**Kick-off: six-axis motion platform for nautical colleges and maritime museums**

A public purchasing body is tendering for six-axis (Stewart) motion platforms. Colleges will teach ship motion on them, and museums will rock exhibits. We plan for 100 a year.

**Motion**
- Payload 250 kg, its centre up to 200 mm above the mounting face. Loads bolt down with M8 screws on a 100 mm grid.
- From mid-height, each alone: heave 80 mm, surge and sway 100 mm, pitch, roll and yaw 15°, each way.
- 500 mm/s, and 1 g from a level pose with full payload.
- Eight hours' use a day. If power fails, the payload stays up in any pose.

**Place**
- Indoors, with visitors close by. Nothing may drip.
- Parked: within 1.4 m by 1.4 m, mounting face no higher than 750 mm. Mass up to 200 kg.
- Two people roll it between rooms. Standing free, it must hold the full payload at rest and move 40 kg at 0.25 g. For full motion it may be bolted to concrete with M12 anchors.

**Supply and rules**
- A separate control cabinet, not part of this job, gives 220 V and 4.5 kW. Cables must unplug at the machine.
- Electrical equipment to EN 60204-1.
- The tender asks for ten years of spares, so bearings and seals must be catalogue sizes.

**Cost and means**
- Works cost below €9,000, without the cabinet.
- We are a machine builder with cutting, machining and welding. We will pay for one forming tool at most, and only for a piece needed more than 2,000 times a year.
- Fitters have hand tools and a bench press. Nothing is drilled at assembly.

**Design reasoning**

## What 250 kg asks of six legs

With plate, blocks and rods, about 285 kg moves. Heaving at 1 g with the legs at their flattest, 47° to the floor, a leg carries 285 × 19.6 / 6 / 0.73 = 1.3 kN. Tilted and offset poses are worse. I estimate 1.2 kN at rest in the normal range, 1.7 kN near its ends, and 2.3 kN for 1 g sideways. Eight hours a day means that the resting load must stay within the motor's continuous rating.

## A leg short enough for a 750 mm plate

The motion needs about 130 mm of leg stroke; I allow 150 mm at full speed. Adding 15 mm for stopping at each end gives 180 mm.

| Leg | Sized at the limits | Verdict |
|---|---|---|
| Crank on a geared motor | 90 mm crank: 2.3 kN × 0.09 m = 207 N m, so about 29:1 from a 7.2 N m motor | Six low-play gearboxes strain the €9,000 |
| Hydraulic ram | Force is easy | Can drip |
| Screw with motor in line | The 112 mm motor makes the leg 657 mm; plate at 813 mm | Too high |
| Screw with motor folded alongside | Leg 545 mm; plate at 670 mm | Chosen |

The lower joints lie 522 mm out and 57 mm to each side of the base's corners. The upper ones lie 305 mm out and 51 mm to each side, turned 60°. A leg then runs 373 mm horizontally. Parked, the machine covers about 1.2 m by 1.1 m over the belt housings.

## Speed against force

A 20 mm ball screw of 10 mm lead turns at 3,000 rpm for 500 mm/s. The belt ratio sets the rest for a 750 W servo motor (2.4 N m rated, 7.2 peak, 5,000 rpm at most):

| Ratio | Motor at 500 mm/s | Rated force |
|---|---|---|
| 1:1 | 3,000 rpm | 1.28 kN, below the 1.7 kN needed |
| 1.5:1 | 4,500 rpm | 1.92 kN up to 333 mm/s, 1.27 kN at 500 |
| 2:1 | 6,000 rpm, too fast | – |

At 1.5:1 and 85 % efficiency the peak is 7.2 × 2π × 1.5 × 0.85 / 0.010 = 5.8 kN. The 3.2 N m motor brake holds 3.2 × 1.5 × 2π / 0.010 = 3.0 kN. Six motors are rated at 4.5 kW together, which is all that the supply offers.

The screw runs in a matched pair of 7202 bearings. A push on the leg ends at the steel retainer under them, whose six M5 screws clamp with about 18 kN. With the nut 230 mm from the bearings and a core taken as 17 mm, the screw buckles at about 39 kN, even with its tip taken as free.

## Joints that bend past 45°

Each leg needs six freedoms: two at each cardan joint, the stroke, and one spin. The piston has no key, so the rod supplies the spin. The upper pins turn up to 52° with the legs on their buffers. Stock joints of this size stop at 45°, so we make the yokes and buy crosses, needle cups and circlips. In a 7 kN runaway stop a 10 mm trunnion sees 3,500 N × 4.5 mm / 98 mm³ = 161 MPa.

A machine has 24 yokes, or 2,400 a year. They get the one forming tool.

## Running out of stroke

Magnetic switches trip 15 mm before each rubber buffer. I estimate that the drive stops a leg within 8 mm of a switch. If torque is lost and the brake is late, a buffer may see 7 kN. The lower rubber goes solid at about 12 mm and the upper at 7, before the linkage could lock at 15 and 11.

## Rolling and bolted down

Levelling castors carry 250 kg each. At 1 g a corner bears an estimated 5 kN, twice that. So three feet replace the castors for full motion, and otherwise hang under the deck. They use the castors' screws, and the load passes from joint block through deck, pad and foot to the floor.

## Pieces, materials, processes

| Pieces | Material | Process and what it asks |
|---|---|---|
| Deck 10 mm, socket panel 4 mm | Steel S235 | Laser; flat outlines, threads tapped and the panel's numbers engraved after |
| Edge beams 40 × 20 × 2, corner pads | S235 | Sawn and welded |
| Upper and lower joint blocks | S235 | Milled; sloping seats face along the leg at mid-stroke |
| Top plate 15 mm, anchor feet, housings, covers | Aluminium 6061-T6 | Milled |
| Yokes | Steel C45 | Forged with draft, then bored |
| Barrels, 75 mm square, 63 mm bore | Aluminium 6063-T6 | Stock extruded cylinder profile, sawn; slots hold the switches |
| Bearing seats, nose caps | 6061-T6 | Turned and milled |
| Pistons; screw-tip guides | 6061-T6; phosphor bronze | Turned |
| Rods, rod flanges, retainers | C45 | Turned; rods ground; rods and rod flanges chromed |
| Nut bars, buffer plates | S235 | Laser |
| Motor discs | 6061-T6 | Laser |
| Buffers | NBR | Cut from tube |

The top plate weighs 9.4 kg. In steel of the same thickness it would weigh 27.3 kg, all of it accelerated.

Bought: motors, ball screws, belts, pulleys, bearings, dry PTFE-lined rod bushes, wipers, seals, switches, castors, connectors, and printed labels and sleeves.

## Eighteen cables that move

Each leg has a power, an encoder and a switch cable. They hang in a slack loop, pass under the deck through cleats, and end at 18 sockets on one rear panel. Three coupling sizes (M23, M17, M12) keep the three kinds apart, though plugs of one kind can still be swapped between legs. A swap could move the wrong leg under a full payload, so every plug and socket bears its leg's number: engraved 7 to 9 mm high in the panel to the lower right of each socket, on a label at each motor, and on a printed sleeve on each plug. The box holds 18 such sleeves for the plugs of the cabinet's cables, and a note that a socket's number is the one to its right, since some have another leg's number to their left. After each plugging-in the legs must be tried one by one, slowly, from the parked pose. An M6 screw bonds the frame to earth.

## Assembly and service

1. Weld and paint the base, and blacken the numbers in its panel; fit blocks, castors, cleats and sockets.
2. Press the cardan joints together at the bench, on the housing cover and the rod flange.
3. Join nut, piston and rod; fit the screw's bearings; slide on barrel and nose cap; screw the upper joint into the rod.
4. Fit housing, motor and belt. An M4 screw draws the motor out to tension the belt. The cover, with the lower joint on it, closes the housing.
5. Bolt the legs to the base, the upper blocks to the legs, and the plate to the blocks.

The rod's threads are pulled up on their shoulders at whatever angle results. Set screws then bite in turned grooves, so nothing is drilled. To change a belt, the plate is propped, six cover screws come out, and the leg is run in off its dowels.

## Check against the brief

| Target | Verdict |
|---|---|
| 250 kg, centre 200 mm up | To be tested: an estimated 1.7 kN at rest near the stroke's ends, 1.92 rated |
| M8 on 100 mm grid | Met, 19 holes |
| Heave 80 mm | Met: 90 up, √(710² − 373²) − √(635² − 373²); 96 down |
| Surge, sway 100 mm | Met: 117 and 129 |
| Pitch, roll, yaw 15° | Met: 17, 17 and 21 |
| 500 mm/s | Speed met between the switches: 4,500 / 1.5 / 60 × 10 mm = 500 mm/s, and a leg never moves faster than a plate that only shifts; force to be tested, with an estimated 1.2 kN at rest against 1.27 rated at that speed |
| 1 g from level | Heave 1.3 kN, sideways about 2.3, of 5.8; the torque that spins up rotors and screws has to be added; to be tested |
| Eight hours a day | Resting load is within the rating off the buffers, an estimated 1.7 kN of 1.92; heating to be tested, and the fatigue life of screws and bearings still to be calculated |
| Holds without power | 3.0 kN against an estimated 1.9; to be tested |
| Visitors close by | Missed: the legs have no guard, and the fence that must keep visitors off is still to be designed |
| Nothing drips | Grease behind seals, dry rod bush; to be tested |
| 1.4 × 1.4 m, 750 mm high | Met: about 1.2 × 1.1 m, 670 mm |
| 200 kg | Estimated 155 kg, or about 175 kg summed from the pieces; to be weighed |
| Rolled by two people | Castors fitted; to be tested |
| Full payload at rest, standing free | About 224 kg on the worst castor, of 250; to be tested |
| 40 kg at 0.25 g, standing free | About 270 N m tips it, 480 N m holds it; to be tested |
| M12 anchors | About 1.5 kN each; to be tested |
| 220 V, 4.5 kW, unplugs | 220 V and unplugging met; 4.5 kW to be tested, since six motors at full rating use all of it before losses. I set the cabinet's controller a limit: it plans each move to draw 4.5 kW at most; a 1 g heave at 500 mm/s takes 285 × 19.6 × 0.5 / 0.85 = 3.3 kW at the motors' shafts, and spinning up rotors and screws comes on top, so full speed may have to be reached at less than 1 g; how much less must be worked out, and the buyer asked whether that will do |
| EN 60204-1 | To be tested with the cabinet |
| Catalogue bearings and seals | Met: bearings 7202, needle cups 19, rod bushes 35 × 39 × 20, shaft seals 20 × 30 × 5, wipers 35 × 43, O-rings 60 × 2.5 |
| One tool, over 2,000 a year | Met with the yokes, 2,400 a year, as long as the barrel's profile comes from stock, which a supplier has yet to confirm |
| No drilling at assembly | Met: every hole is made in its piece beforehand |
| €9,000 | Neither machine nor fence costed, and both must be before release; served by the belt-driven screw, standard cylinder sizes and the forged yoke |

Weak spots, of which I accept only the first; the others stay open:
- The last 12 mm of stroke beyond each switch is run at 100 mm/s at most.
- On the buffers the resting load, about 1.9 kN, equals the motor's rating, so the controller must leave it to the brake there.
- Neighbouring yokes come within an estimated 1.6 mm with legs on their buffers; the forgings' tolerances must be set against that gap.
- The legs have no guard; with visitors close by, the site needs a barrier. We must supply it with the machine, as a fence in sections that two people can carry from room to room, whose gate stops all six legs when opened; its distance has to be worked out from the payload's full reach and a visitor's arm, and it takes a share of the €9,000.
- The 7 kN runaway stop rests on assumed rubber stiffness, turns the upper pins to 59° of the 60° allowed, and must be tried.

To the buyer: the model that follows leaves out the printed labels and sleeves, and doesn't yet have the fence. We won't release the machine until the fence is settled.

design.py (build123d, millimetres) builds the pieces and their assembly, and ends with product, the parts list, where each made piece names the folder of its shop programs. Its other words: bodies: what moves as one, the first standing still; joins: how the copies of a body hold; joints: a tree, each at 0 in the pose drawn; stops: copies that meet at the end of a range; loops: pins that close a linkage; couples: gears, screws, belts and cables; cables: drawn only; order: each copy with the way it comes from, and how far; show: about six seconds of the product at work; carries: the load of its use; yearly: how many are made in a year; spec: the ratings, loads, sizes and flows of such a product; drives: what moves each axis; tools: tool points with their payload. Part 1 of 3:

FILE: design.py
"""Six-axis Stewart motion platform: six fold-back servo cylinders between flanged cardan joints."""
from functools import cache
from math import asin, cos, degrees, pi, radians, sin, sqrt, tan

from build123d import *


# ---------------------------------------------------------------- axes
CORNERS = (210, 330, 90)            # bearings of the base's corners; the plate's corners lie between them
LOWER_RADIUS, LOWER_HALF, LOWER_Z = 522, 57, 200    # lower crosses: out, to each side, high
UPPER_RADIUS, UPPER_HALF = 305, 51                  # upper crosses
LEG_LENGTH, STROKE, OVERRUN = 545, 150, 15          # cross to cross, parked on the lower buffer; between the limit switches; from each of them to its buffer
TRAVEL = STROKE + 2 * OVERRUN       # with the six legs in any of their buffers the yokes stay clear, and the rubber is solid before the linkage can go singular
FOOT_SWING, HEAD_SWING = 50, 60     # each pin of a cross, from straight; the pins turn 29 and 52 at most with the legs on their buffers, and 35 and 59 in the hardest stop
SEAT_TILT = 35                      # both seats of a leg face along it at mid-stroke
MOTOR_CLOCK = (60, 30, 60, 60, 60, 60)              # each motor about its leg, from level outward toward up
UPPER_CLOCK = {1: 30, -1: -30}      # pin of the yoke on the plate, likewise, for left and right legs: the sharpest bend falls on one pin
PAYLOAD_KG = 250                    # its centre up to 200 above the plate: at rest a leg then bears 1.2 kN at most between the switches, 1.7 at the end limits and 1.9 on its buffer
MOTOR_RATED, MOTOR_PEAK, MOTOR_RPM = 2.4, 7.2, 4500  # N m up to 3000 rpm, and 750 W from there on; its 3.2 N m brake holds 3.0 kN on the rod
LEAD, EFFICIENCY = 10, 0.85         # ball screw 20 x 10

# ---------------------------------------------------------------- threads
PITCH = {3: 0.5, 4: 0.7, 5: 0.8, 6: 1, 8: 1.25, 10: 1.5}
TAP_DRILL = {3: 2.5, 4: 3.3, 5: 4.2, 6: 5, 8: 6.8, 10: 8.5}
CLEAR = {4: 4.5, 5: 5.5, 6: 6.6, 8: 9, 10: 11, 12: 13.5}
HEAD = {3: 5.5, 4: 7, 5: 8.5, 6: 10, 8: 13, 10: 16}
RUN_OUT = 2                         # pitches of plain hole under a blind thread
FINE_PITCH = 1.5
LEAD_IN = 0.5
M8_BORE_D, M8_BORE_DEPTH, M6_BORE_D = 14, 8.5, 11
SINK_D = {4: 9, 5: 11.2}            # for ISO 10642 heads
CUP_POINT_D = 2.5                   # of an ISO 4029 M5 set screw
DOWEL_FIT = 0.02                    # a dowel's hole is reamed so much under where it is pressed in, and over where it slips

# ---------------------------------------------------------------- base
CASTOR_H, CASTOR_AT, CASTOR_HOLES = 82, 515, 58     # levelling castor, size 60F
CASTOR_HEADING, CASTOR_FOOT_X, CASTOR_AXLE = {210: 30, 330: 50, 90: 90}, -5, (33, 0, 24)
BEAM_W, BEAM_H, BEAM_WALL, BEAM_R = 40, 20, 2, 3
DECK_SIDE, DECK_END, DECK_T = 343, 560, 10          # from the centre to a side and to a cut corner
DECK_Z = CASTOR_H + BEAM_H
DECK_TOP = DECK_Z + DECK_T
PAD_START = 470
PAD_BORE_D, PAD_BORE_DEPTH, PAD_THREAD = 18, 11, 14
BLOCK_START, BLOCK_END, BLOCK_HALF, BLOCK_H, LIP_GAP = 470, 582, 80, 90, 0.5
BLOCK_SCREWS = [(540, 0), (490, 48), (490, -48)]    # M10 from below
BLOCK_THREAD = 19
BLOCK_DOWELS, BLOCK_DOWEL_D, BLOCK_DOWEL_DEPTH = [(485, 0), (545, 25)], 8, 12
DECK_DOWEL_FITS = (DOWEL_FIT, 0.2)  # in the deck, the first dowel places a block; the second only clocks it, and has room for the error in their distance
ANCHOR_H, ANCHOR_W, ANCHOR_R, ANCHOR_BORE, ANCHOR_GRIP = 70, 75, 8, 44, 7     # the column of a foot that takes a castor's place
SOLE_W, SOLE_T, SOLE_R, SOLE_FILLET, ANCHOR_SQUARE = 140, 14, 10, 3, 110      # its sole, for four M12 floor anchors
STOW_AT, STOW_THREAD = (-160, 0, 160), 6.2          # on castors, the feet hang in a row under the deck
REAR = CORNERS[0] - 60              # bearing of the edge that carries the sockets
PANEL_AT, PANEL_W, PANEL_H, PANEL_T, PANEL_CORNER = 335, 870, 42, 4, 4
SOCKET_KINDS, SOCKET_PITCH, SOCKET_DROP = ("power", "encoder", "switch"), 40, 21
SOCKET_ROWS = {2: (25, 1), 6: (145, 1), 1: (395, -1), 3: (-25, -1), 5: (-145, -1), 4: (-395, 1)}      # each leg's first socket along the panel, and the way the others follow
SOCKET_THREAD = {"power": 25, "encoder": 20, "switch": 16}            # through the panel
COUPLING = {"power": 23, "encoder": 17, "switch": 12}                 # M23, M17 and M12 x 1 round plugs: none fits another's socket
SOCKET_PLAY, SOCKET_NECK, SOCKET_NOSE, SOCKET_BACK, SOCKET_NUT_H = 0.3, 6, 17, 28, 5
EARTH_AT, WASHER_T = 423, 1.6
NUMBER_AT, NUMBER_DEPTH = (17, -35), 0.5            # each socket's leg number, engraved beside it: from the socket along the panel, and from the panel's upper edge
DIGIT_STROKES = {"a": (0, 4), "b": (2, 2), "c": (2, -2), "d": (0, -4), "e": (-2, -2), "f": (-2, 2), "g": (0, 0)}        # middles of separate strokes, cut with a 1 mm cutter
DIGITS = {1: "bc", 2: "abged", 3: "abgcd", 4: "fgbc", 5: "afgcd", 6: "afgedc"}
NOTCH_W, NOTCH_H = 46, 34           # open toward the beam, so that the rear legs' cables flex clear of the panel's cut edges; their sockets pass through it
CLEAT_OUT, CLEAT_AT, CLEAT_SCREWS, CLEAT_H, CLEAT_PITCH, CLEAT_THREAD = 280, 270, 56, 36, 14, 5.6
RUN_CLEATS, RUN_AT, BYPASS_AT = (-170, 80), 65, (195, 312)            # toward the rear edge and along it: the front legs' cables, and the way of the side legs' cables to the panel
CABLE_D, LEAD_D = {"power": 9, "encoder": 7, "switch": 5}, 3.2

# ---------------------------------------------------------------- top
PLATE_SIDE, PLATE_END, PLATE_T, PLATE_RISE = 220, 340, 15, 57         # rise: upper crosses to its underside
GRID, GRID_MARGIN = 100, 10         # M8 payload holes
WEDGE_START, WEDGE_HALF, WEDGE_SLAB = UPPER_RADIUS - 36, 74, 9
WEDGE_SCREWS = [(UPPER_RADIUS + x, y) for x, y in ((-24, 34), (9, 34), (24, -34), (-9, -34))]     # between the bores for the yokes' screws
WEDGE_DOWELS = [(UPPER_RADIUS + 9, 18), (UPPER_RADIUS - 9, -18)]
WEDGE_THREAD, WEDGE_DOWEL_D, WEDGE_DOWEL_DEPTH = 12, 6, 10
WEDGE_GRIP, WEDGE_BORE_D, WEDGE_BORE_TOP = 7, 12, 58                  # the yokes' screws go down through the block, square to their seats
RECESS_RUN = 1.5                    # the recesses run on toward the ridge, so that a block drops onto both its spigots

# ---------------------------------------------------------------- cardan joint: DIN flange 65, cross 19 x 48
YOKE_H, FLANGE_D, FLANGE_T, FLANGE_PCD = 35, 65, 6, 52
SPIGOT_D, SPIGOT_H, SPIGOT_PLAY, RECESS_DEPTH = 35, 2, 0.06, 2.5
SEAT_THREAD = 9.5
WEB_T, EAR_R, EAR_GAP = 7, 12.5, 32                 # the eyes hold the cups over all of their needles; only the seals stand out
EAR_FILLET, GAP_FILLET, ROOT_FILLET = 2, 2.8, 1.5
FORGE_DRAFT, EAR_DRAFT = 5, 3.5
EAR_SKIN = [(31, WEB_T), (28.5, YOKE_H), (26, YOKE_H + EAR_R + 1)]     # the ears' barrel: radius, height
DISH_D, DISH_FLOOR_D, DISH_DEPTH = 24, 19, 2        # in the web, for the tips of the other yoke's ears
EYE_LEAD_AT, EYE_LEAD_ANGLE = 26.4, 30              # a cup's lead-in opens from here outward
SPOT_FACE_D = 11
CUP_D, CUP_L, CROSS_SPAN, CUP_PRESS = 19, 9.5, 48, 0.04
TRUNNION_D, TRUNNION_SPAN, CUP_SEAL = 10, 42, 1.5
CLIP_GROOVE_D, CLIP_GROOVE_W, CLIP_T = 20, 1.1, 1   # DIN 472, 19 x 1

# ---------------------------------------------------------------- cylinder; heights from the lower cross
COVER_T, HOUSING_H, HOUSING_W, HOUSING_EDGE = 10, 43, 86, 1
MOTOR_X, BELT_SLACK = 105, 2        # the motor slides to tension the belt, which is tight at 104.6
POCKET_W, POCKET_DEPTH = 63, 31
VENT_D, VENT_Z = 3, (10, 19)        # in the housing's end
COVER_SCREWS = [(x, y) for x in (-36.5, 44, 122) for y in (-36.5, 36.5)]
COVER_DOWELS = [(5, -36.5), (100, 36.5)]
COVER_THREAD, COVER_DOWEL_D, COVER_DOWEL_DEPTH = 12, 5, 7
CLOCK_HOLES = 12                    # the cover takes its yoke every 30 degrees
BAR_W, BAR_T, BAR_PLAY, BAR_SLOT_DEPTH = 10, 8, 0.2, 37               # two steel bars take the motor's screws, and slide with it under the housing's roof
TIE_DEPTH = 38
PILOT_D, PILOT_DEPTH, SHAFT_WINDOW = 70.1, 3.5, 58  # 80 mm servo flange: pilot 70, four holes on 90
MOTOR_W, MOTOR_PCD, MOTOR_FLANGE_T, MOTOR_BODY_L, MOTOR_L = 80, 90, 10, 84, 112
MOTOR_SEAMS, SEAM_W = (18, 75), 0.8                 # between the stator's housing and its end shields
MOTOR_SHAFT_D, SCREW_END_D, SHAFT_L, SHAFT_PLAY = 19, 12, 31, 0.02
KEY_W, KEY_L, KEYWAY_OVER = 6, 22, 2.8              # the motor's key, DIN 6885
SOCKET_AT = {"power": (60, 52), "encoder": (52, 98)}                  # on the motor: out from its axis, up from its flange
PLUG_THREAD, PLUG_REACH, PLUG_TAIL = 23, 42, 52
SPLITTER_X, SPLITTER_SCREWS, SPLITTER_H, SPLITTER_THREAD = 51, 38, 14, 7
BARREL_W, BARREL_R, BORE_D, BARREL_L, TIE_SQUARE = 75, 8, 63, 310, 56.5     # ISO 15552, size 63
SLOT_AT, SLOT_MOUTH, SLOT_W, SLOT_LIP, SLOT_DEPTH = 19.5, 5.3, 6.5, 1.5, 4.8    # T-slots for 5 mm cylinder switches
SWITCH_W = 5                        # a switch drops in through its slot's mouth
LINE_AT, LINE_W = 28, 2              # V-lines beside the corners
TIE_THREAD, GREASE_Z = 22, 155      # along the barrel
BREATHER_Z = 24                     # behind the motor
SEAT_H, SEAT_SPIGOT, NOSE_T, NOSE_SPIGOT = 37, 7, 15, 17
CAP_D, CAP_PLAY, CAP_BORE_DEPTH = 64, 0.12, 18      # both ends of the barrel are bored for the caps
ORING_D, ORING_CORD, ORING_GROOVE_W, ORING_LAND = 60, 2.5, 3.3, 1.7
BEARING_BORE, BEARING_D, BEARING_W, BEARING_SUNK = 15, 35, 11, 6      # 7202, sealed, back to back
SEAL_D, SEAL_W, SEAL_GAP, SEAT_THROAT = 30, 5, 3, 22                  # keeps the screw's grease off the belt
SLEEVE_L = 13                       # the seal's lip runs on a ground sleeve, clamped between the screw's shoulder and the bearings
RETAINER_D, RETAINER_T, RETAINER_BORE = 56, 6, 29
RETAINER_PCD, RETAINER_SCREWS, RETAINER_THREAD = 46, 6, 16            # M5
CLAMP_GAP = 1                       # under the retainer's flange, so that its screws bear on the rings of the narrowest matched pair to ISO 492
LOWER_BUFFER, UPPER_BUFFER = (50, 30, 24), (54, 39, 16)               # outside, inside, length; 75 Shore A
BUFFER_PLATE = (61, 24, 2)          # outside, inside, thickness
BUFFER_SUNK, BUFFER_FLARE = 3, 2.5  # each buffer stands in a dish whose wall opens at 45 degrees, and leaves it free to bulge
SCREW_D, LOCK_NUT_H, TIP_Z, TIP_D, TIP_L = 20, 8, 400, 10, 5
NUT_D, NUT_L, NUT_PCD = 36, 46, 47  # flanged ball nut, 20 x 10
NUT_FLANGE_D, NUT_FLANGE_T, NUT_FLATS, NUT_HEAD = 60, 10, 45, (9.5, 5.5)      # its M5 screws lie sunk, so that the whole flange meets the buffer's plate
NUT_SCREWS = (0, 45, 135, 180, 225, 315)
PISTON_D, PISTON_L, PISTON_NUT_DEPTH, PISTON_PILOT, PISTON_THREAD = 61.4, 60, 37, 10, 13
BAND_D, BAND_W, BAND_Z, BAND_PLAY = 59.8, 9.7, (4, 41), 0.1       # for 1.55 x 9.5 guide strip
MAGNET_D, MAGNET_W, MAGNET_Z = 56, 8, 21.5
SWITCH_REACH = 4                    # a switch closes so far before the magnet's middle reaches it
AIR_HOLE_D, AIR_HOLE_PCD, GREASE_HOLE_D = 6, 47, 3  # through the piston
GUIDE_D, GUIDE_L, GUIDE_VENTS, GUIDE_VENT_D, GUIDE_HEAD = 24.6, 17, 18, 3, (11, 6.5)
ROD_D, ROD_BORE, ROD_L, ROD_PLAY = 35, 25, 273, 0.09                  # 35 f7 once it is chromed
ROD_FOOT_THREAD, ROD_FOOT_L, ROD_TOP_THREAD, ROD_TOP_L, ROD_PILOT_D, ROD_PILOT_L = 32, 13, 27, 34, 28, 12
RELIEF_W, RELIEF_DEPTH = 3, 1.1
ROD_FLANGE_T, ROD_STUD_L = 8, 30
FLATS, FLAT_L = 32, 13              # for a spanner, on the rod's end and on the flange's neck
SET_ANGLES, PISTON_SET_L, ROD_SET_L = (-45, 45), 12, 5                # two M5 set screws lock each of the rod's threads
FOOT_GROOVE, PILOT_GROOVE = (0.5, 4), (1.6, 5.5)    # deep, wide: their points bite in these at any angle, and the burr stays under the fitting face
BUSH_D, BUSH_L, BUSH_PRESS, NOSE_THROAT = 39, 20, 0.06, 37            # wrapped bush to ISO 3547, in an H7 seat
WIPER_D, WIPER_H, WIPER_LIP_D, WIPER_LIP_H = 43, 5, 41, 2             # closed groove to ISO 6195 A
BUSH_BORE = ROD_D + 0.02            # once it is pressed in
MOTOR_TEETH, SCREW_TEETH = 24, 36
BELT_PITCH, CORD_OUT = 5, 0.57      # HTD 5M
GAP_R, GAP_DEPTH, GAP_FLANK, TOOTH_R = 1.6, 2.2, 6, 0.48              # its pulleys' gaps: round floor, depth, angle of the flanks, rounded tips
PULLEY_W, PULLEY_L, RIM_H, RIM_T, BELT_W, BELT_BACK = 21.5, 32, 2, 2, 20, 1.7
DISC_T = 5
MOTOR_HUB_D, SCREW_HUB_D = 32, 22
LOCK_D, LOCK_L, LOCK_SUNK = 22, 13, 3               # keyless locking bush 12 x 22, in the screw's pulley
LOCK_SCREWS, LOCK_HEAD = 4, (4.5, 2.5)
HOME_AT = 25
# At full speed and load a leg carries 30 J. When a limit switch trips, the drive stops it within 8 mm, short of the buffer.
# With the torque off and the brake 20 ms late, it stops 6 mm into the lower buffer with 4 kN from a level pose; in the worst pose, 10 mm into the lower or 6 into the upper, with 7 kN.
# The lower buffer would fill its room at 12 mm and the upper at 7; the linkage would go singular at 15 and 11.

COVER_Z = YOKE_H
HOUSING_Z = COVER_Z + COVER_T
SEAT_Z = HOUSING_Z + HOUSING_H
BARREL_Z = SEAT_Z + SEAT_H
NOSE_Z = BARREL_Z + BARREL_L
HUB_Z = SEAT_Z - 4                  # both shafts' shoulders
PULLEY_Z = HUB_Z - PULLEY_L
BEARING_Z = SEAT_Z + BEARING_SUNK
BEARING_DEPTH = BEARING_SUNK + 2 * BEARING_W
RETAINER_NECK = BEARING_SUNK + CLAMP_GAP
BUFFER_Z = BARREL_Z + SEAT_SPIGOT - BUFFER_SUNK
NUT_Z = BUFFER_Z + LOWER_BUFFER[2] + BUFFER_PLATE[2]
PISTON_Z = NUT_Z + NUT_FLANGE_T
ROD_Z = PISTON_Z + PISTON_L - PISTON_PILOT - ROD_FOOT_L
ROD_FLANGE_H = LEG_LENGTH - YOKE_H - ROD_Z - ROD_L
MAGNET_AT = PISTON_Z + MAGNET_Z + MAGNET_W / 2 - BARREL_Z
SWITCHES = [(-1, -SLOT_AT, MAGNET_AT + OVERRUN - SWITCH_REACH), (-1, SLOT_AT, MAGNET_AT + OVERRUN + STROKE + SWITCH_REACH), (0, SLOT_AT, MAGNET_AT + HOME_AT)]     # face, slot, height on the barrel
HOUSING_L = MOTOR_X + HOUSING_W
TIE_HOLES = [(x * TIE_SQUARE / 2, y * TIE_SQUARE / 2) for x, y in ((1, 1), (-1, 1), (-1, -1), (1, -1))]
ON_Z, UNDER_Z = (Align.CENTER, Align.CENTER, Align.MIN), (Align.CENTER, Align.CENTER, Align.MAX)
FLIP, UP = Rot(180, 0, 0), Vector(0, 0, 1)

# The boat that the platform rocks: along it, half beam, heights of keel, chine, sheer and deck.
BOAT_HEADING, BOAT_STERN, TAPE_T = 30, -182, 3
HULL = [(0, 46, 18, 26, 46, 57), (50, 53, 11, 21, 47, 72), (160, 57, -1, 17, 46, 76), (260, 52, -3, 18, 43, 69),
        (350, 37, -1, 22, 38, 56), (410, 19, 14, 26, 34, 45), (457, 2, 29, 30.5, 32, 34)]
CABIN = [(45, 16, 76), (85, 30, 90), (125, 35, 97), (168, 33, 92), (210, 25, 79), (250, 10, 66)]       # along, half width, roof
GLAZING = [(114, 89), (176, 88), (197, 76), (152, 79)]
PILLARS, PILLAR_W, PILLAR_IN = [(140, 83, 10), (170, 83, 45)], 5, 6     # between the panes: along, high, rake
WING_AT, WING_Z = 50, 108


# ---------------------------------------------------------------- geometry
def polar(radius, angle):
    return radius * cos(radians(angle)), radius * sin(radians(angle))


def turned(points, angle):
    c, s = polar(1, angle)
    return [(x * c - y * s, x * s + y * c) for x, y in points]


def circle_of(d, count, start=0):
    return [polar(d / 2, start + 360 * k / count) for k in range(count)]


def half_width(side, x):
    """Half the width of a triangle whose sides lie `side` from its centre, at x toward a corner."""
    return (2 * side - x) * tan(radians(30))


def cut_triangle(side, end):
    half = half_width(side, end)
    return [p for a in (0, 120, 240) for p in turned([(end, -half), (end, half)], a)]


def corner_plan(side, start, end, half):
    """A corner block seen from above: its outer end follows the triangle's sides."""
    knee = 2 * side - half / tan(radians(30))
    return [(start, -half), (knee, -half), (end, -half_width(side, end)), (end, half_width(side, end)), (knee, half), (start, half)]


def seat_axes(side):
    """In a base corner's frame, for its left (1) or right (-1) leg: outward, up the seat's slope, the seat's normal."""
    along, out = Vector(*polar(1, 180 - 30 * side)), Vector(*polar(1, 60 * side))
    level, rise = polar(1, SEAT_TILT)
    return out, UP * rise - along * level, along * rise + UP * level


def lower_seat(side):
    """A yoke's place on the lower block, whose origin lies on the deck's centre."""
    _, slope, normal = seat_axes(side)
    return Plane(Vector(LOWER_RADIUS, side * LOWER_HALF, LOWER_Z - DECK_TOP) - normal * YOKE_H, x_dir=slope, z_dir=normal)


def upper_seat(side):
    """A yoke's place on the upper block, whose origin lies under the plate's centre."""
    out, slope, normal = (v.rotate(Axis.Z, -60 * side) for v in seat_axes(side))
    c, s = polar(1, UPPER_CLOCK[side])
    return Plane(Vector(UPPER_RADIUS, -side * UPPER_HALF, -PLATE_RISE) + normal * YOKE_H, x_dir=out * c + slope * s, z_dir=-normal)


LEG_RUN = (Vector(UPPER_RADIUS, -UPPER_HALF).rotate(Axis.Z, 60) - Vector(LOWER_RADIUS, LOWER_HALF)).length
UPPER_Z = LOWER_Z + sqrt(LEG_LENGTH ** 2 - LEG_RUN ** 2)
PLATE_Z = UPPER_Z + PLATE_RISE
PLATE_TOP = PLATE_Z + PLATE_T
FLANGE_HOLES = circle_of(FLANGE_PCD, 4, 45)
MOTOR_HOLES = [(MOTOR_X + x, y) for x, y in circle_of(MOTOR_PCD, 4, 45)]
BAR_SPAN = MOTOR_PCD / sqrt(2)
BAR_PLACES = [(MOTOR_X + s * BAR_SPAN / 2, 0) for s in (1, -1)]
BAR_SLOT = (BAR_W + 2 * (BELT_SLACK + BAR_PLAY), BAR_SPAN + BAR_W + 2 * BAR_PLAY)
HOUSING_END, TENSION_Z = MOTOR_X + HOUSING_W / 2, BAR_SLOT_DEPTH - BAR_T / 2
NUT_HOLES = [polar(NUT_PCD / 2, a) for a in NUT_SCREWS]
RETAINER_HOLES = circle_of(RETAINER_PCD, RETAINER_SCREWS)
SPLITTER_HOLES = [(SPLITTER_X, s * SPLITTER_SCREWS / 2) for s in (-1, 1)]
PAD_PLAN = [(x, s * half_width(DECK_SIDE - BEAM_W, x)) for x, s in ((PAD_START, -1), (DECK_END, -1), (DECK_END, 1), (PAD_START, 1))]
BLOCK_PLAN = corner_plan(DECK_SIDE, BLOCK_START, BLOCK_END, BLOCK_HALF)
WEDGE_PLAN = corner_plan(PLATE_SIDE, WEDGE_START, PLATE_END, WEDGE_HALF)
BEAM_HALF = (DECK_END - (DECK_SIDE - BEAM_W / 2) / 2) / cos(radians(30))
CASTOR_SCREWS, ANCHOR_HOLES = ([(x * pitch / 2, y * pitch / 2) for x in (-1, 1) for y in (-1, 1)] for pitch in (CASTOR_HOLES, ANCHOR_SQUARE))
PAD_HOLES = [(CASTOR_AT + x, y) for x, y in CASTOR_SCREWS]
STOW_SCREWS = CASTOR_SCREWS[::3]
STOW_HOLES = turned([(x, at + y) for at in STOW_AT for x, y in STOW_SCREWS], REAR - CORNERS[0])
CLEAT_HOLES = [p for a in (60, 180, 300) for p in turned([(CLEAT_OUT, s * CLEAT_AT + t * CLEAT_SCREWS / 2) for s in (-1, 1) for t in (-1, 1)], a)]
CLEAT_HOLES += turned([(x, s * RUN_AT + t * CLEAT_SCREWS / 2) for x in RUN_CLEATS for s in (-1, 1) for t in (-1, 1)], REAR - CORNERS[0])
SOCKET_Y = {(n, kind): start + onward * k * SOCKET_PITCH for n, (start, onward) in SOCKET_ROWS.items() for k, kind in enumerate(SOCKET_KINDS)}
PANEL_HOLES = [(y, -SOCKET_DROP, SOCKET_THREAD[kind] + SOCKET_PLAY) for (_, kind), y in SOCKET_Y.items()]
NUMBER_STROKES = [(y + NUMBER_AT[0] + u, NUMBER_AT[1] + v, 90 if u else 0) for (n, _), y in SOCKET_Y.items() for u, v in [DIGIT_STROKES[s] for s in DIGITS[n]]]
NOTCH_SIDE = [(NOTCH_W / 2, 0), (NOTCH_W / 2, PANEL_CORNER - NOTCH_H), (NOTCH_W / 2 - PANEL_CORNER, -NOTCH_H)]
PANEL_HALF = [(PANEL_W / 2 - PANEL_CORNER, -PANEL_H), (PANEL_W / 2, PANEL_CORNER - PANEL_H), (PANEL_W / 2, 0),
              *[(CLEAT_AT + s * x, y) for s in (1, -1) for x, y in NOTCH_SIDE[::s]]]
PANEL_PLAN = [*[(-x, y) for x, y in PANEL_HALF[::-1]], *PANEL_HALF]
GRID_HOLES = [(x, y) for x in range(-4 * GRID, 5 * GRID, GRID) for y in range(-6 * GRID, 7 * GRID, GRID)
              if all(-PLATE_SIDE + GRID_MARGIN < u < WEDGE_START - GRID_MARGIN for a in (0, 120, 240) for u, _ in turned([(x, y)], a))]
AIR_HOLES = circle_of(AIR_HOLE_PCD, 2, 90)
CLOCK_PLACES = circle_of(FLANGE_PCD, CLOCK_HOLES, 15)
HOUSING_PLAN = [(x + u, v) for x, a in ((MOTOR_X, -90), (MOTOR_X, 0), (0, 90), (0, 180))
                for u, v in turned([(HOUSING_W / 2, HOUSING_W / 2 - HOUSING_EDGE), (HOUSING_W / 2 - HOUSING_EDGE, HOUSING_W / 2)], a)]


def thrice(points):
    return [p for a in (0, 120, 240) for p in turned(points, a)]


# ---------------------------------------------------------------- features
def hole(d, depth):
    """A flat-bottomed hole down from each current location."""
    Cylinder(d / 2, depth, align=UNDER_Z, mode=Mode.SUBTRACT)


def tapped(size, depth):
    """A blind thread down from each current location, with the tap drill's run-out."""
    hole(size, depth)
    hole(TAP_DRILL[size], depth + RUN_OUT * PITCH[size])


def led_in(d, depth, edge=LEAD_IN):
    """A fitting hole with a chamfered mouth."""
    hole(d, depth)
    Cone(d / 2, d / 2 + edge, edge, align=UNDER_Z, mode=Mode.SUBTRACT)


def section(points):
    """Half a turned piece's section, from (diameter, height) points."""
    with BuildSketch(Plane.XZ) as sketch:
        with BuildLine():
            Polyline(*[(d / 2, z) for d, z in points], close=True)
        make_face()
    return sketch.sketch


def lathe_piece(points):
    with BuildPart() as piece:
        revolve(section(points))
    return piece.part


def ring(outside, inside, height, z=0):
    return lathe_piece([(inside, z), (outside, z), (outside, z + height), (inside, z + height)])


def facing(at, way):
    """A location at a point on a face, with its z out of the face."""
    return Plane(at, z_dir=way).location


def yoke_seat(plane):
    """Recess and four M6 threads for a DIN 65 flange."""
    with Locations(plane):
        led_in(SPIGOT_D, RECESS_DEPTH)
        with Locations(*FLANGE_HOLES):
            tapped(6, SEAT_THREAD)


def spanner_flats(z):
    """Two flats, from z up."""
    with Locations((0, 0, z)), GridLocations(0, FLATS + ROD_D, 1, 2):
        Box(ROD_D, ROD_D, FLAT_L, align=ON_Z, mode=Mode.SUBTRACT)


def set_places(d, z):
    """Two set screws' places on a round, with their z outward."""
    return [facing((*polar(d / 2, a), z), (*polar(1, a), 0)) for a in SET_ANGLES]


def set_groove(d, z, depth, width):
    """A groove in a pilot for the set screws' points."""
    add(ring(d + 1, d - 2 * depth, width, z - width / 2), mode=Mode.SUBTRACT)


def slope_of(seat):
    """A slanted seat's plane, with its x down the slope."""
    return Plane(seat.origin, x_dir=seat.z_dir * seat.z_dir.Z - UP, z_dir=seat.z_dir)


# ---------------------------------------------------------------- base
def make_deck():
    with BuildPart() as deck:
        with BuildSketch():
            Polygon(*cut_triangle(DECK_SIDE, DECK_END), align=None)
            with Locations(*thrice(BLOCK_SCREWS)):
                Circle(CLEAR[10] / 2, mode=Mode.SUBTRACT)
            for at, fit in zip(BLOCK_DOWELS, DECK_DOWEL_FITS):
                with Locations(*thrice([at])):
                    Circle((BLOCK_DOWEL_D + fit) / 2, mode=Mode.SUBTRACT)
        extrude(amount=DECK_T)
        with Locations(*[Pos(*p) * FLIP for p in CLEAT_HOLES]):
            tapped(4, CLEAT_THREAD)
        with Locations(*[Pos(*p) * FLIP for p in STOW_HOLES]):
            tapped(5, STOW_THREAD)
    return deck.part


def make_edge_beam():
    """Lies along x, with its outer face toward +y."""
    with BuildPart() as beam:
        with BuildSketch(Plane.YZ):
            RectangleRounded(BEAM_W, BEAM_H, BEAM_R)
            RectangleRounded(BEAM_W - 2 * BEAM_WALL, BEAM_H - 2 * BEAM_WALL, BEAM_R - BEAM_WALL, mode=Mode.SUBTRACT)
        extrude(amount=BEAM_HALF + BEAM_W, both=True)
        for end, bearing in ((1, 30), (-1, 150)):
            split(bisect_by=Plane((end * BEAM_HALF, 0, 0), z_dir=polar(1, bearing)), keep=Keep.BOTTOM)
    return beam.part


def make_castor_pad():
    with BuildPart() as pad:
        with BuildSketch():
            Polygon(*PAD_PLAN, align=None)
        extrude(amount=BEAM_H)
        with Locations(*[Pos(*p) * FLIP for p in BLOCK_SCREWS]):
            hole(CLEAR[10], BEAM_H)
            hole(PAD_BORE_D, PAD_BORE_DEPTH)
        with Locations(*[Pos(*p) * FLIP for p in PAD_HOLES]):
            tapped(6, PAD_THREAD)
    return pad.part


def make_anchor_foot():
    """Bolts under a corner pad in place of the castor, with the castor's screws, so that the legs' load goes straight down to the floor.
    A spanner reaches the anchors' nuts from the side, under beams and panel. Its sole lies at z = 0."""
    with BuildPart() as foot:
        with BuildSketch():
            RectangleRounded(SOLE_W, SOLE_W, SOLE_R)
        extrude(amount=SOLE_T)
        with BuildSketch(Plane.XY.offset(SOLE_T)):
            RectangleRounded(ANCHOR_W, ANCHOR_W, ANCHOR_R)
        extrude(amount=ANCHOR_H - SOLE_T)
        fillet(foot.faces().filter_by(Plane.XY).sort_by(Axis.Z)[1].inner_wires()[0].edges(), SOLE_FILLET)
        with Locations(FLIP):
            hole(ANCHOR_BORE, ANCHOR_H)
            with Locations(*CASTOR_SCREWS):
                hole(CLEAR[6], ANCHOR_H)
                hole(M6_BORE_D, ANCHOR_H - ANCHOR_GRIP)
            with Locations(*ANCHOR_HOLES):
                hole(CLEAR[12], SOLE_T)
    return foot.part


def make_socket_panel():
    """Hangs from the rear beam by its edge at y = 0, and faces outward."""
    with BuildPart() as panel:
        with BuildSketch():
            Polygon(*PANEL_PLAN, align=None)
            for x, y, d in PANEL_HOLES:
                with Locations((x, y)):
                    Circle(d / 2, mode=Mode.SUBTRACT)
            with Locations((EARTH_AT, -SOCKET_DROP)):
                Circle(3, mode=Mode.SUBTRACT)   # M6 earth screw
        extrude(amount=PANEL_T)
        with BuildSketch(Plane.XY.offset(PANEL_T)):
            for turn in (0, 90):
                with Locations(*[(x, y) for x, y, t in NUMBER_STROKES if t == turn]):
                    SlotCenterToCenter(2, 1, rotation=turn)
        extrude(amount=-NUMBER_DEPTH, mode=Mode.SUBTRACT)
    return panel.part


def make_lower_block():
    """Stands on the deck's corner; its lip closes the ends of deck and beams."""
    lip = DECK_T + BEAM_H
    with BuildPart() as block:
        with BuildSketch(Plane.XY.offset(-lip)):
            Polygon(*BLOCK_PLAN, align=None)
        extrude(amount=lip + BLOCK_H)
        with Locations((DECK_END + LIP_GAP, 0, 0)):
            Box(DECK_END, 4 * BLOCK_HALF, lip, align=(Align.MAX, Align.CENTER, Align.MAX), mode=Mode.SUBTRACT)
        for side in (1, -1):
            split(bisect_by=lower_seat(side), keep=Keep.BOTTOM)
        for side in (1, -1):
            yoke_seat(lower_seat(side))
        with Locations(*[Pos(*p) * FLIP for p in BLOCK_SCREWS]):
            tapped(10, BLOCK_THREAD)
        with Locations(*[Pos(*p) * FLIP for p in BLOCK_DOWELS]):
            led_in(BLOCK_DOWEL_D - DOWEL_FIT, BLOCK_DOWEL_DEPTH)
    return block.part


# ---------------------------------------------------------------- top
def make_top_plate():
    with BuildPart() as plate:
        with BuildSketch():
            Polygon(*cut_triangle(PLATE_SIDE, PLATE_END), align=None)
        extrude(amount=PLATE_T)
        with Locations((0, 0, PLATE_T)):
            with Locations(*GRID_HOLES):
                hole(8, PLATE_T)
            with Locations(*thrice(WEDGE_SCREWS)):
                hole(CLEAR[8], PLATE_T)
                hole(M8_BORE_D, M8_BORE_DEPTH)
            with Locations(*thrice(WEDGE_DOWELS)):
                hole(WEDGE_DOWEL_D + DOWEL_FIT, PLATE_T)
    return plate.part


def make_upper_block():
    """A slab under the plate's corner with a V whose two faces seat the yokes."""
    with BuildPart() as block:
        with BuildSketch():
            Polygon(*WEDGE_PLAN, align=None)
        extrude(amount=-PLATE_RISE)
        for side in (1, -1):
            split(bisect_by=upper_seat(side), keep=Keep.BOTTOM)
        with BuildSketch():
            Polygon(*WEDGE_PLAN, align=None)
        extrude(amount=-WEDGE_SLAB)
        for side in (1, -1):
            with Locations(upper_seat(side)), Locations(*FLANGE_HOLES):
                hole(CLEAR[6], WEDGE_GRIP)
                with Locations((0, 0, -WEDGE_GRIP)):
                    hole(WEDGE_BORE_D, WEDGE_BORE_TOP - WEDGE_GRIP)
            for width, depth, taper in ((SPIGOT_D, RECESS_DEPTH, 0), (SPIGOT_D + 2 * LEAD_IN, LEAD_IN, 45)):
                with BuildSketch(slope_of(upper_seat(side))):
                    SlotCenterPoint((RECESS_RUN / 2, 0), (0, 0), width)
                extrude(amount=-depth, taper=taper, mode=Mode.SUBTRACT)
        with Locations(*WEDGE_SCREWS):
            tapped(8, WEDGE_THREAD)
        with Locations(*WEDGE_DOWELS):
            led_in(WEDGE_DOWEL_D - DOWEL_FIT, WEDGE_DOWEL_DEPTH)
    return block.part


# ---------------------------------------------------------------- cardan joint
@cache
def yoke_ears(foot):
    """The forged top of a yoke: two drafted ears on a dished web that reaches down to `foot` (diameter, height) points."""
    lean, ear_lean, rise = tan(radians(FORGE_DRAFT)), tan(radians(EAR_DRAFT)), YOKE_H - WEB_T
    shoulder = polar(EAR_R, EAR_DRAFT)
    root, top = shoulder[0] + (rise + shoulder[1] + 1) * ear_lean, YOKE_H + EAR_R + 1
    with BuildPart() as yoke:
        with BuildSketch(Plane.XZ):
            with BuildLine():
                Polyline(EAR_SKIN[2], (0, top), (0, WEB_T - 1), (EAR_SKIN[0][0] + lean, WEB_T - 1), EAR_SKIN[1])
                TangentArc(EAR_SKIN[1], EAR_SKIN[2], tangent=(-lean, 1))
            make_face()
        revolve()
        with BuildSketch(Plane.YZ):
            with BuildLine():
                Polyline((-shoulder[0], YOKE_H + shoulder[1]), (-root, WEB_T - 1), (root, WEB_T - 1), (shoulder[0], YOKE_H + shoulder[1]))
                ThreePointArc((shoulder[0], YOKE_H + shoulder[1]), (0, YOKE_H + EAR_R), (-shoulder[0], YOKE_H + shoulder[1]))
            make_face()
        extrude(amount=FLANGE_D, both=True, mode=Mode.INTERSECT)
        with BuildSketch(Plane.XZ):
            Polygon(*[(s * (EAR_GAP / 2 + (z - YOKE_H) * ear_lean), z) for s, z in ((-1, 0), (1, 0), (1, top), (-1, top))], align=None)
        extrude(amount=FLANGE_D, both=True, mode=Mode.SUBTRACT)
        flanks = [f for f in yoke.faces() if f.geom_type == GeomType.CYLINDER or f.geom_type == GeomType.PLANE and abs(f.normal_at().Y) > 0.9]
        rims = [e for e in yoke.edges() if sum(e in f.edges() for f in flanks) == 1 and e.center().Z > WEB_T]
        inner = [e for e in rims if abs(e.center().X) < TRUNNION_SPAN / 2]
        fillet(inner, GAP_FILLET)
        fillet([e for e in rims if e not in inner], EAR_FILLET)
        revolve(section([(DISH_D, WEB_T), (DISH_FLOOR_D, WEB_T - DISH_DEPTH), (0, WEB_T - DISH_DEPTH), (0, foot[0][1]), *foot]))
        fillet([e for e in yoke.edges().filter_by_position(Axis.Z, WEB_T - 0.01, WEB_T + 0.01) if not e.is_closed], ROOT_FILLET)
    return yoke.part


YOKE_FOOT = ((SPIGOT_D - SPIGOT_PLAY - 2 * LEAD_IN, -SPIGOT_H), (SPIGOT_D - SPIGOT_PLAY, LEAD_IN - SPIGOT_H), (SPIGOT_D - SPIGOT_PLAY, 0),
             (FLANGE_D - 2 * LEAD_IN, 0), (FLANGE_D, LEAD_IN), (FLANGE_D, WEB_T))


@cache
def bored_yoke():
    """Flange face at z = 0, eyes along x. A stepped drift presses the first cup just past its groove; the second pushes it back onto its circlip."""
    lead = FLANGE_D / 2 - EYE_LEAD_AT
    with BuildPart() as yoke:
        add(yoke_ears(YOKE_FOOT))
        for side in (1, -1):
            with Locations(facing((side * FLANGE_D / 2, 0, YOKE_H), (side, 0, 0))):
                hole(CUP_D, FLANGE_D / 2)
                Cone(CUP_D / 2, CUP_D / 2 + lead * tan(radians(EYE_LEAD_ANGLE)), lead, align=UNDER_Z, mode=Mode.SUBTRACT)
            with Locations(facing((side * (CROSS_SPAN / 2 + CLIP_GROOVE_W), 0, YOKE_H), (side, 0, 0))):
                hole(CLIP_GROOVE_D, CLIP_GROOVE_W)
    return yoke.part


def make_yoke():
    with BuildPart() as yoke:
        add(bored_yoke())
        with Locations(*[(*p, YOKE_H + EAR_R) for p in FLANGE_HOLES]):
            hole(SPOT_FACE_D, YOKE_H + EAR_R - FLANGE_T)
            hole(CLEAR[6], YOKE_H + EAR_R)
    return yoke.part


def make_top_yoke():
    """The same forging, tapped for screws that come down through the upper block."""
    with BuildPart() as yoke:
        add(bored_yoke())
        with Locations(*[Pos(*p) * FLIP for p in FLANGE_HOLES]):
            hole(6, WEB_T + ROOT_FILLET)
    return yoke.part


def make_cross():
    """Trunnions along x and y."""
    shoulder, tip = CROSS_SPAN / 2 - CUP_L - 0.5, TRUNNION_SPAN / 2
    arm = lathe_piece([(0, 0), (12, 0), (12, shoulder), (TRUNNION_D, shoulder), (TRUNNION_D, tip - 1), (TRUNNION_D - 2, tip), (0, tip)])
    with BuildPart() as cross:
        revolve(section([(0, -6.5), (12, -6.5), (16, -3), (16, 3), (12, 6.5), (0, 6.5)]))
        with Locations(*[facing((0, 0, 0), p) for p in circle_of(2, 4)]):
            add(arm)
    return cross.part


def make_needle_cup():
    """Closed end at z = 0; the needles lie within the straight wall, and the taper at the mouth is the seal."""
    floor, bore = (CROSS_SPAN - TRUNNION_SPAN) / 2 - 0.04, TRUNNION_D + 0.04
    return lathe_piece([(0, 0), (CUP_D - 1, 0), (CUP_D + CUP_PRESS, -0.5), (CUP_D + CUP_PRESS, CUP_SEAL - CUP_L), (CUP_D - 2, -CUP_L), (bore, -CUP_L), (bore, -floor), (0, -floor)])


def make_circlip():
    with BuildPart() as clip:
        with BuildSketch():
            Circle(CLIP_GROOVE_D / 2)
            with Locations((0.4, 0)):
                Circle(8.1, mode=Mode.SUBTRACT)
            with Locations(polar(7.6, 26), polar(7.6, -26)):
                Circle(1.8)
                Circle(0.9, mode=Mode.SUBTRACT)
            with Locations((CLIP_GROOVE_D / 2, 0)):
                Rectangle(8, 4, mode=Mode.SUBTRACT)
        extrude(amount=CLIP_T)
    return clip.part


# ---------------------------------------------------------------- belt housing
def housing_plan():
    with BuildSketch() as plan:
        Polygon(*HOUSING_PLAN, align=None)
    return plan.sketch


def make_housing_cover():
    """To change a belt the plate is propped, the cover's six screws come out, and the leg is run in off its dowels."""
    with BuildPart() as cover:
        extrude(housing_plan(), COVER_T)
        with Locations(FLIP):
            led_in(SPIGOT_D, RECESS_DEPTH)
        with Locations((0, 0, COVER_T)):
            with Locations(*CLOCK_PLACES):
                hole(6, COVER_T)
            with Locations(*COVER_SCREWS):
                hole(CLEAR[5], COVER_T)
            with Locations(*COVER_DOWELS):
                hole(COVER_DOWEL_D + DOWEL_FIT, COVER_T)
    return cover.part


def make_housing():
    """Open toward the cover at z = 0; seat and motor stand on its top."""
    with BuildPart() as housing:
        extrude(housing_plan(), HOUSING_H)
        with BuildSketch():
            SlotCenterPoint(((MOTOR_X + BELT_SLACK) / 2, 0), (0, 0), POCKET_W)
        extrude(amount=POCKET_DEPTH, mode=Mode.SUBTRACT)
        with BuildSketch():
            with Locations(*BAR_PLACES):
                RectangleRounded(*BAR_SLOT, BAR_W / 2)
        extrude(amount=BAR_SLOT_DEPTH, mode=Mode.SUBTRACT)
        with BuildSketch():
            with Locations((MOTOR_X, 0)):
                SlotCenterToCenter(2 * BELT_SLACK, SHAFT_WINDOW)
            with Locations(*MOTOR_HOLES):
                SlotCenterToCenter(2 * BELT_SLACK, CLEAR[5])
        extrude(amount=HOUSING_H, mode=Mode.SUBTRACT)
        with BuildSketch(Plane.XY.offset(HOUSING_H)):
            with Locations((MOTOR_X, 0)):
                SlotCenterToCenter(2 * BELT_SLACK, PILOT_D)
        extrude(amount=-PILOT_DEPTH, mode=Mode.SUBTRACT)
        with Locations((0, 0, HOUSING_H)):
            led_in(RETAINER_D, HOUSING_H)
            with Locations(*SPLITTER_HOLES):
                tapped(3, SPLITTER_THREAD)
        with Locations(*[Pos(*p) * FLIP for p in TIE_HOLES]):
            hole(CLEAR[8], HOUSING_H)
            hole(M8_BORE_D, TIE_DEPTH)
        with Locations(*[Pos(*p) * FLIP for p in COVER_SCREWS]):
            tapped(5, COVER_THREAD)
        with Locations(*[Pos(*p) * FLIP for p in COVER_DOWELS]):
            led_in(COVER_DOWEL_D - DOWEL_FIT, COVER_DOWEL_DEPTH)
        with Locations(*[facing((HOUSING_END, 0, z), (1, 0, 0)) for z in VENT_Z]):
            hole(VENT_D, BAR_W)
        with Locations(facing((HOUSING_END, 0, TENSION_Z), (1, 0, 0))):
            CounterSinkHole(CLEAR[4] / 2, SINK_D[4] / 2, BAR_W, 90)
    return housing.part


def make_nut_bar():
    """Lies along y. The tension screw draws the outer bar, and with it the motor, toward the housing's end, and stays as a stop against the belt's pull."""
    with BuildPart() as bar:
        with BuildSketch():
            SlotCenterToCenter(BAR_SPAN, BAR_W, rotation=90)
        extrude(amount=BAR_T)
        with Locations((0, 0, BAR_T)), GridLocations(0, BAR_SPAN, 1, 2):
            hole(5, BAR_T)
        with Locations(facing((BAR_W / 2, 0, BAR_T / 2), (1, 0, 0))):
            hole(4, BAR_W)
    return bar.part


def tip_d(teeth):
    return round(teeth * BELT_PITCH / pi - 2 * CORD_OUT, 2)


def rim_d(teeth):
    return round(tip_d(teeth) + 2 * RIM_H)


def tooth_plan(teeth):
    """A hobbed HTD pulley's teeth."""
    tip, (along, across) = tip_d(teeth) / 2, polar(GAP_R, 90 + GAP_FLANK)
    run, spread = polar(GAP_DEPTH, GAP_FLANK)
    with BuildSketch() as gap:
        with BuildLine():
            Polyline((along, across), (along + run, across + spread), (along + run, -across - spread), (along, -across))
            ThreePointArc((along, -across), (-GAP_R, 0), (along, across))
        make_face()
    with BuildSketch() as plan:
        Circle(tip)
        with PolarLocations(tip - GAP_DEPTH + GAP_R, teeth):
            add(gap.sketch, mode=Mode.SUBTRACT)
        fillet([v for v in plan.vertices() if Vector(v).length > tip - 0.01], TOOTH_R)
    return plan.sketch


def pulley_hub(hub, bore):
    """Outline of a hub's end, which stops on its shaft's shoulder."""
    return [(hub, PULLEY_L - LEAD_IN), (hub - 2 * LEAD_IN, PULLEY_L), (bore + 2 * LEAD_IN, PULLEY_L), (bore, PULLEY_L - LEAD_IN)]


def make_motor_pulley():
    """Its flange and the disc guide the belt."""
    rim, top = rim_d(MOTOR_TEETH), PULLEY_W + RIM_T
    with BuildPart() as wheel:
        extrude(tooth_plan(MOTOR_TEETH), PULLEY_W)
        revolve(section([(MOTOR_SHAFT_D, PULLEY_W), (rim, PULLEY_W), (rim, top), (MOTOR_HUB_D, top), *pulley_hub(MOTOR_HUB_D, MOTOR_SHAFT_D)]))
        with Locations(FLIP):
            hole(MOTOR_SHAFT_D, PULLEY_W)
        Box(MOTOR_SHAFT_D / 2 + KEYWAY_OVER, KEY_W, PULLEY_L, align=(Align.MIN, Align.CENTER, Align.MIN), mode=Mode.SUBTRACT)
    return wheel.part


def make_screw_pulley():
    """It centres on the shaft, and the locking bush alone holds it: nothing is drawn against the shoulder, and there is no key to work loose."""
    with BuildPart() as wheel:
        extrude(tooth_plan(SCREW_TEETH), PULLEY_W)
        revolve(section([(SCREW_END_D, PULLEY_W), (SCREW_HUB_D, PULLEY_W), *pulley_hub(SCREW_HUB_D, SCREW_END_D)]))
        with Locations(FLIP):
            hole(SCREW_END_D, PULLEY_W)
            led_in(LOCK_D, LOCK_SUNK + LOCK_L)
    return wheel.part


def make_locking_bush():
    """Four screws draw its slit cones together, which grip shaft and pulley."""
    head, height = LOCK_HEAD
    with BuildPart() as bush:  # both cones as one ring
        add(ring(LOCK_D, SCREW_END_D - SHAFT_PLAY, LOCK_L))
        Box(LOCK_D, 1, LOCK_L, align=(Align.MIN, Align.CENTER, Align.MIN), mode=Mode.SUBTRACT)
        heads = circle_of((LOCK_D + SCREW_END_D) / 2, LOCK_SCREWS, 45)
        with Locations(*heads):
            Cylinder(head / 2, height, align=UNDER_Z)
        with BuildSketch(Plane.XY.offset(-height)), Locations(*heads):
            RegularPolygon(1, 6, major_radius=False)
        extrude(amount=height / 2, mode=Mode.SUBTRACT)
    return bush.part


def make_motor_disc():
    """Holds the keyed pulley on the motor's shaft, and is its second flange; its screw is set with thread-locker."""
    rim = rim_d(MOTOR_TEETH)
    return lathe_piece([(SINK_D[5], 0), (rim, 0), (rim, DISC_T), (CLEAR[5], DISC_T), (CLEAR[5], (SINK_D[5] - CLEAR[5]) / 2)])


def make_belt():
    large, small = tip_d(SCREW_TEETH) / 2, tip_d(MOTOR_TEETH) / 2
    lean = degrees(asin((large - small) / MOTOR_X))
    with BuildPart() as belt:
        with BuildSketch():
            for back, mode in ((BELT_BACK, Mode.ADD), (0, Mode.SUBTRACT)):
                (x0, y0), (x1, y1) = polar(large + back, 90 - lean), polar(small + back, 90 - lean)
                with BuildLine():
                    ThreePointArc((x0, y0), (-large - back, 0), (x0, -y0))
                    Line((x0, -y0), (MOTOR_X + x1, -y1))
                    ThreePointArc((MOTOR_X + x1, -y1), (MOTOR_X + small + back, 0), (MOTOR_X + x1, y1))
                    Line((MOTOR_X + x1, y1), (x0, y0))
                make_face(mode=mode)
            span = turned([(x, large - 0.5) for x in range(3 * BELT_PITCH, MOTOR_X - 2 * BELT_PITCH, BELT_PITCH)], -lean)
            with Locations(*[(x, s * y) for x, y in span for s in (-1, 1)]):
                Circle(1.5)  # teeth on the free spans only
        extrude(amount=BELT_W)
    return belt.part


KEY_FLOOR = Pos(MOTOR_SHAFT_D / 2 + KEYWAY_OVER - 0.3 - KEY_W, 0, HUB_Z - SEAT_Z - SHAFT_L / 2)     # in the motor's frame


def make_motor_key():
    with BuildPart() as key:
        with BuildSketch(Plane.YZ):
            SlotOverall(KEY_L, KEY_W, rotation=90)
        extrude(amount=KEY_W)
    return key.part

# ---------------------------------------------------------------- cylinder
def barrel_plan():
    with BuildSketch() as plan:
        RectangleRounded(BARREL_W, BARREL_W, BARREL_R)
    return plan.sketch


def cap_spigot(z, way, length):
    """Outline of a cap's spigot with its O-ring groove, from the barrel's end at z inward."""
    d, groove = CAP_D - CAP_PLAY, length - ORING_LAND
    steps = [(d, 0), (d, groove - ORING_GROOVE_W), (ORING_D, groove - ORING_GROOVE_W), (ORING_D, groove), (d, groove), (d, length - LEAD_IN), (d - 2 * LEAD_IN, length)]
    return [(d, z + way * h) for d, h in steps]


def buffer_dish(d, z, way):
    """Outline of a buffer's dish, from its mouth at z inward."""
    return [(d + 2 * BUFFER_FLARE, z), (d, z + way * BUFFER_FLARE), (d, z + way * BUFFER_SUNK)]


SEAT_TOP = SEAT_H + SEAT_SPIGOT
SEAT_INSIDE = [(BEARING_D + 2 * LEAD_IN, 0), (BEARING_D, LEAD_IN), (BEARING_D, BEARING_DEPTH), (SEAL_D, BEARING_DEPTH),
               (SEAL_D, BEARING_DEPTH + SEAL_GAP + SEAL_W), (SEAT_THROAT, BEARING_DEPTH + SEAL_GAP + SEAL_W)]
SEAT_RECESS = [*buffer_dish(LOWER_BUFFER[0], SEAT_TOP, -1), (SEAT_THROAT, SEAT_TOP - BUFFER_SUNK)]


def make_bearing_seat():
    with BuildPart() as seat:
        extrude(barrel_plan(), SEAT_H)
        revolve(section([(0, SEAT_H), *cap_spigot(SEAT_H, 1, SEAT_SPIGOT), (0, SEAT_TOP)]))
        revolve(section([(0, 0), *SEAT_INSIDE, *SEAT_RECESS[::-1], (0, SEAT_TOP)]), mode=Mode.SUBTRACT)
        with Locations(*[Pos(*p) * FLIP for p in TIE_HOLES]):
            hole(CLEAR[8], SEAT_H)
        with Locations(*[Pos(*p) * FLIP for p in RETAINER_HOLES]):
            tapped(5, RETAINER_THREAD)
    return seat.part


RETAINER_OUTSIDE = [(RETAINER_D - 0.05 - 2 * LEAD_IN, -RETAINER_T), (RETAINER_D - 0.05, LEAD_IN - RETAINER_T), (RETAINER_D - 0.05, 0), (BEARING_D - 0.05, 0),
                    (BEARING_D - 0.05, RETAINER_NECK - LEAD_IN), (BEARING_D - 0.05 - 2 * LEAD_IN, RETAINER_NECK)]


def make_retainer():
    """Clamps the outer rings, and centres the seat in the housing. Its flange stays clear of the seat; its screws are tightened crosswise to 3 N m."""
    with BuildPart() as retainer:
        revolve(section([(RETAINER_BORE, -RETAINER_T), *RETAINER_OUTSIDE, (RETAINER_BORE, RETAINER_NECK)]))
        with Locations(*RETAINER_HOLES):
            hole(CLEAR[5], RETAINER_T)
    return retainer.part


def barrel_section():
    with BuildSketch() as profile:
        add(barrel_plan())
        Circle(BORE_D / 2, mode=Mode.SUBTRACT)
        with Locations(*TIE_HOLES):
            Circle(TAP_DRILL[8] / 2, mode=Mode.SUBTRACT)
        with PolarLocations(BARREL_W / 2, 4):
            with GridLocations(0, 2 * SLOT_AT, 1, 2):
                Rectangle(2 * SLOT_LIP, SLOT_MOUTH, mode=Mode.SUBTRACT)
                with Locations((-(SLOT_LIP + SLOT_DEPTH) / 2, 0)):
                    Rectangle(SLOT_DEPTH - SLOT_LIP, SLOT_W, mode=Mode.SUBTRACT)
            with GridLocations(0, 2 * LINE_AT, 1, 2):
                Rectangle(LINE_W / sqrt(2), LINE_W / sqrt(2), rotation=45, mode=Mode.SUBTRACT)
    return profile.sketch


def make_barrel():
    wall = (BARREL_W - BORE_D) / 2
    with BuildPart() as barrel:
        extrude(barrel_section(), BARREL_L)
        for end in (FLIP, Pos(0, 0, BARREL_L)):
            with Locations(end):
                led_in(CAP_D, CAP_BORE_DEPTH, 1)
                with Locations(*TIE_HOLES):
                    hole(8, TIE_THREAD)
        with Locations(facing((0, -BARREL_W / 2, GREASE_Z), (0, -1, 0))):
            hole(6, wall + 1)
        with Locations(facing((BARREL_W / 2, 0, BREATHER_Z), (1, 0, 0))):
            hole(5, wall + 1)
    return barrel.part


BUSH_Z = BUFFER_SUNK - NOSE_SPIGOT
NOSE_INSIDE = [*buffer_dish(UPPER_BUFFER[0], -NOSE_SPIGOT, 1), (BUSH_D + 2 * LEAD_IN, BUSH_Z), (BUSH_D, BUSH_Z + LEAD_IN), (BUSH_D, BUSH_Z + BUSH_L), (NOSE_THROAT, BUSH_Z + BUSH_L)]
WIPER_Z = NOSE_T - WIPER_LIP_H - WIPER_H
NOSE_RECESS = [(WIPER_LIP_D + 2 * LEAD_IN, NOSE_T), (WIPER_LIP_D, NOSE_T - LEAD_IN), (WIPER_LIP_D, WIPER_Z), (NOSE_THROAT, WIPER_Z)]


def make_nose_cap():
    with BuildPart() as cap:
        extrude(barrel_plan(), NOSE_T)
        revolve(section([(0, 0), *cap_spigot(0, -1, NOSE_SPIGOT), (0, -NOSE_SPIGOT)]))
        revolve(section([(0, -NOSE_SPIGOT), *NOSE_INSIDE, *NOSE_RECESS[::-1], (0, NOSE_T)]), mode=Mode.SUBTRACT)
        add(ring(WIPER_D, NOSE_THROAT, WIPER_H, WIPER_Z), mode=Mode.SUBTRACT)
        with Locations(*[(*p, NOSE_T) for p in TIE_HOLES]):
            hole(CLEAR[8], NOSE_T)
            hole(M8_BORE_D, M8_BORE_DEPTH)
    return cap.part


def make_rod_bush():
    """Steel-backed and lined with PTFE, it runs dry on the chromed rod."""
    outside = BUSH_D + BUSH_PRESS
    return lathe_piece([(outside - 0.8, 0), (outside, 1.2), (outside, BUSH_L - 1.2), (outside - 0.8, BUSH_L),       # without its butt joint
                        (BUSH_BORE + 0.8, BUSH_L), (BUSH_BORE, BUSH_L - 0.4), (BUSH_BORE, 0.4), (BUSH_BORE + 0.8, 0)])


def make_lower_buffer():
    return ring(*LOWER_BUFFER)


def make_buffer_plate():
    """The ball nut lands on it, so that neither its screws' holes nor the rod's spin work on the rubber."""
    return ring(*BUFFER_PLATE)


def make_upper_buffer():
    return ring(*UPPER_BUFFER)


PISTON_GROOVES = [(BAND_D, BAND_Z[0], BAND_W), (MAGNET_D, MAGNET_Z, MAGNET_W), (BAND_D, BAND_Z[1], BAND_W)]
PISTON_OUTSIDE = [(PISTON_D - 2 * LEAD_IN, 0), (PISTON_D, LEAD_IN), (PISTON_D, PISTON_L - LEAD_IN), (PISTON_D - 2 * LEAD_IN, PISTON_L)]
PISTON_NUT_SEAT = [(NUT_D + 2 * LEAD_IN, 0), (NUT_D, LEAD_IN), (NUT_D, PISTON_NUT_DEPTH)]
PISTON_ROD_SEAT = [(ROD_D + 2 * LEAD_IN, PISTON_L), (ROD_D, PISTON_L - LEAD_IN), (ROD_D, PISTON_L - PISTON_PILOT)]
PISTON_SET_Z, PISTON_GREASE_Z = PISTON_L - PISTON_PILOT / 2, PISTON_NUT_DEPTH - 1


def make_piston():
    """It has no key: its turning in the bore is the leg's one free spin. At mid-stroke the nipple fills the room between its bands, and a hole leads the grease on to the screw."""
    with BuildPart() as piston:
        revolve(section([*PISTON_OUTSIDE, *PISTON_ROD_SEAT, (ROD_FOOT_THREAD, PISTON_L - PISTON_PILOT), (ROD_FOOT_THREAD, PISTON_NUT_DEPTH), *PISTON_NUT_SEAT[::-1]]))
        for d, z, width in PISTON_GROOVES:
            add(ring(BORE_D, d, width, z), mode=Mode.SUBTRACT)
        with Locations(*[Pos(*p) * FLIP for p in NUT_HOLES]):
            tapped(5, PISTON_THREAD)
        with Locations(*set_places(PISTON_D, PISTON_SET_Z)):
            hole(5, (PISTON_D - ROD_BORE) / 2)
        with Locations(facing((-PISTON_D / 2, 0, PISTON_GREASE_Z), (-1, 0, 0))):
            hole(GREASE_HOLE_D, PISTON_D / 2)
        with Locations(*[(*p, PISTON_L) for p in AIR_HOLES]):
            hole(AIR_HOLE_D, PISTON_L)
    return piston.part
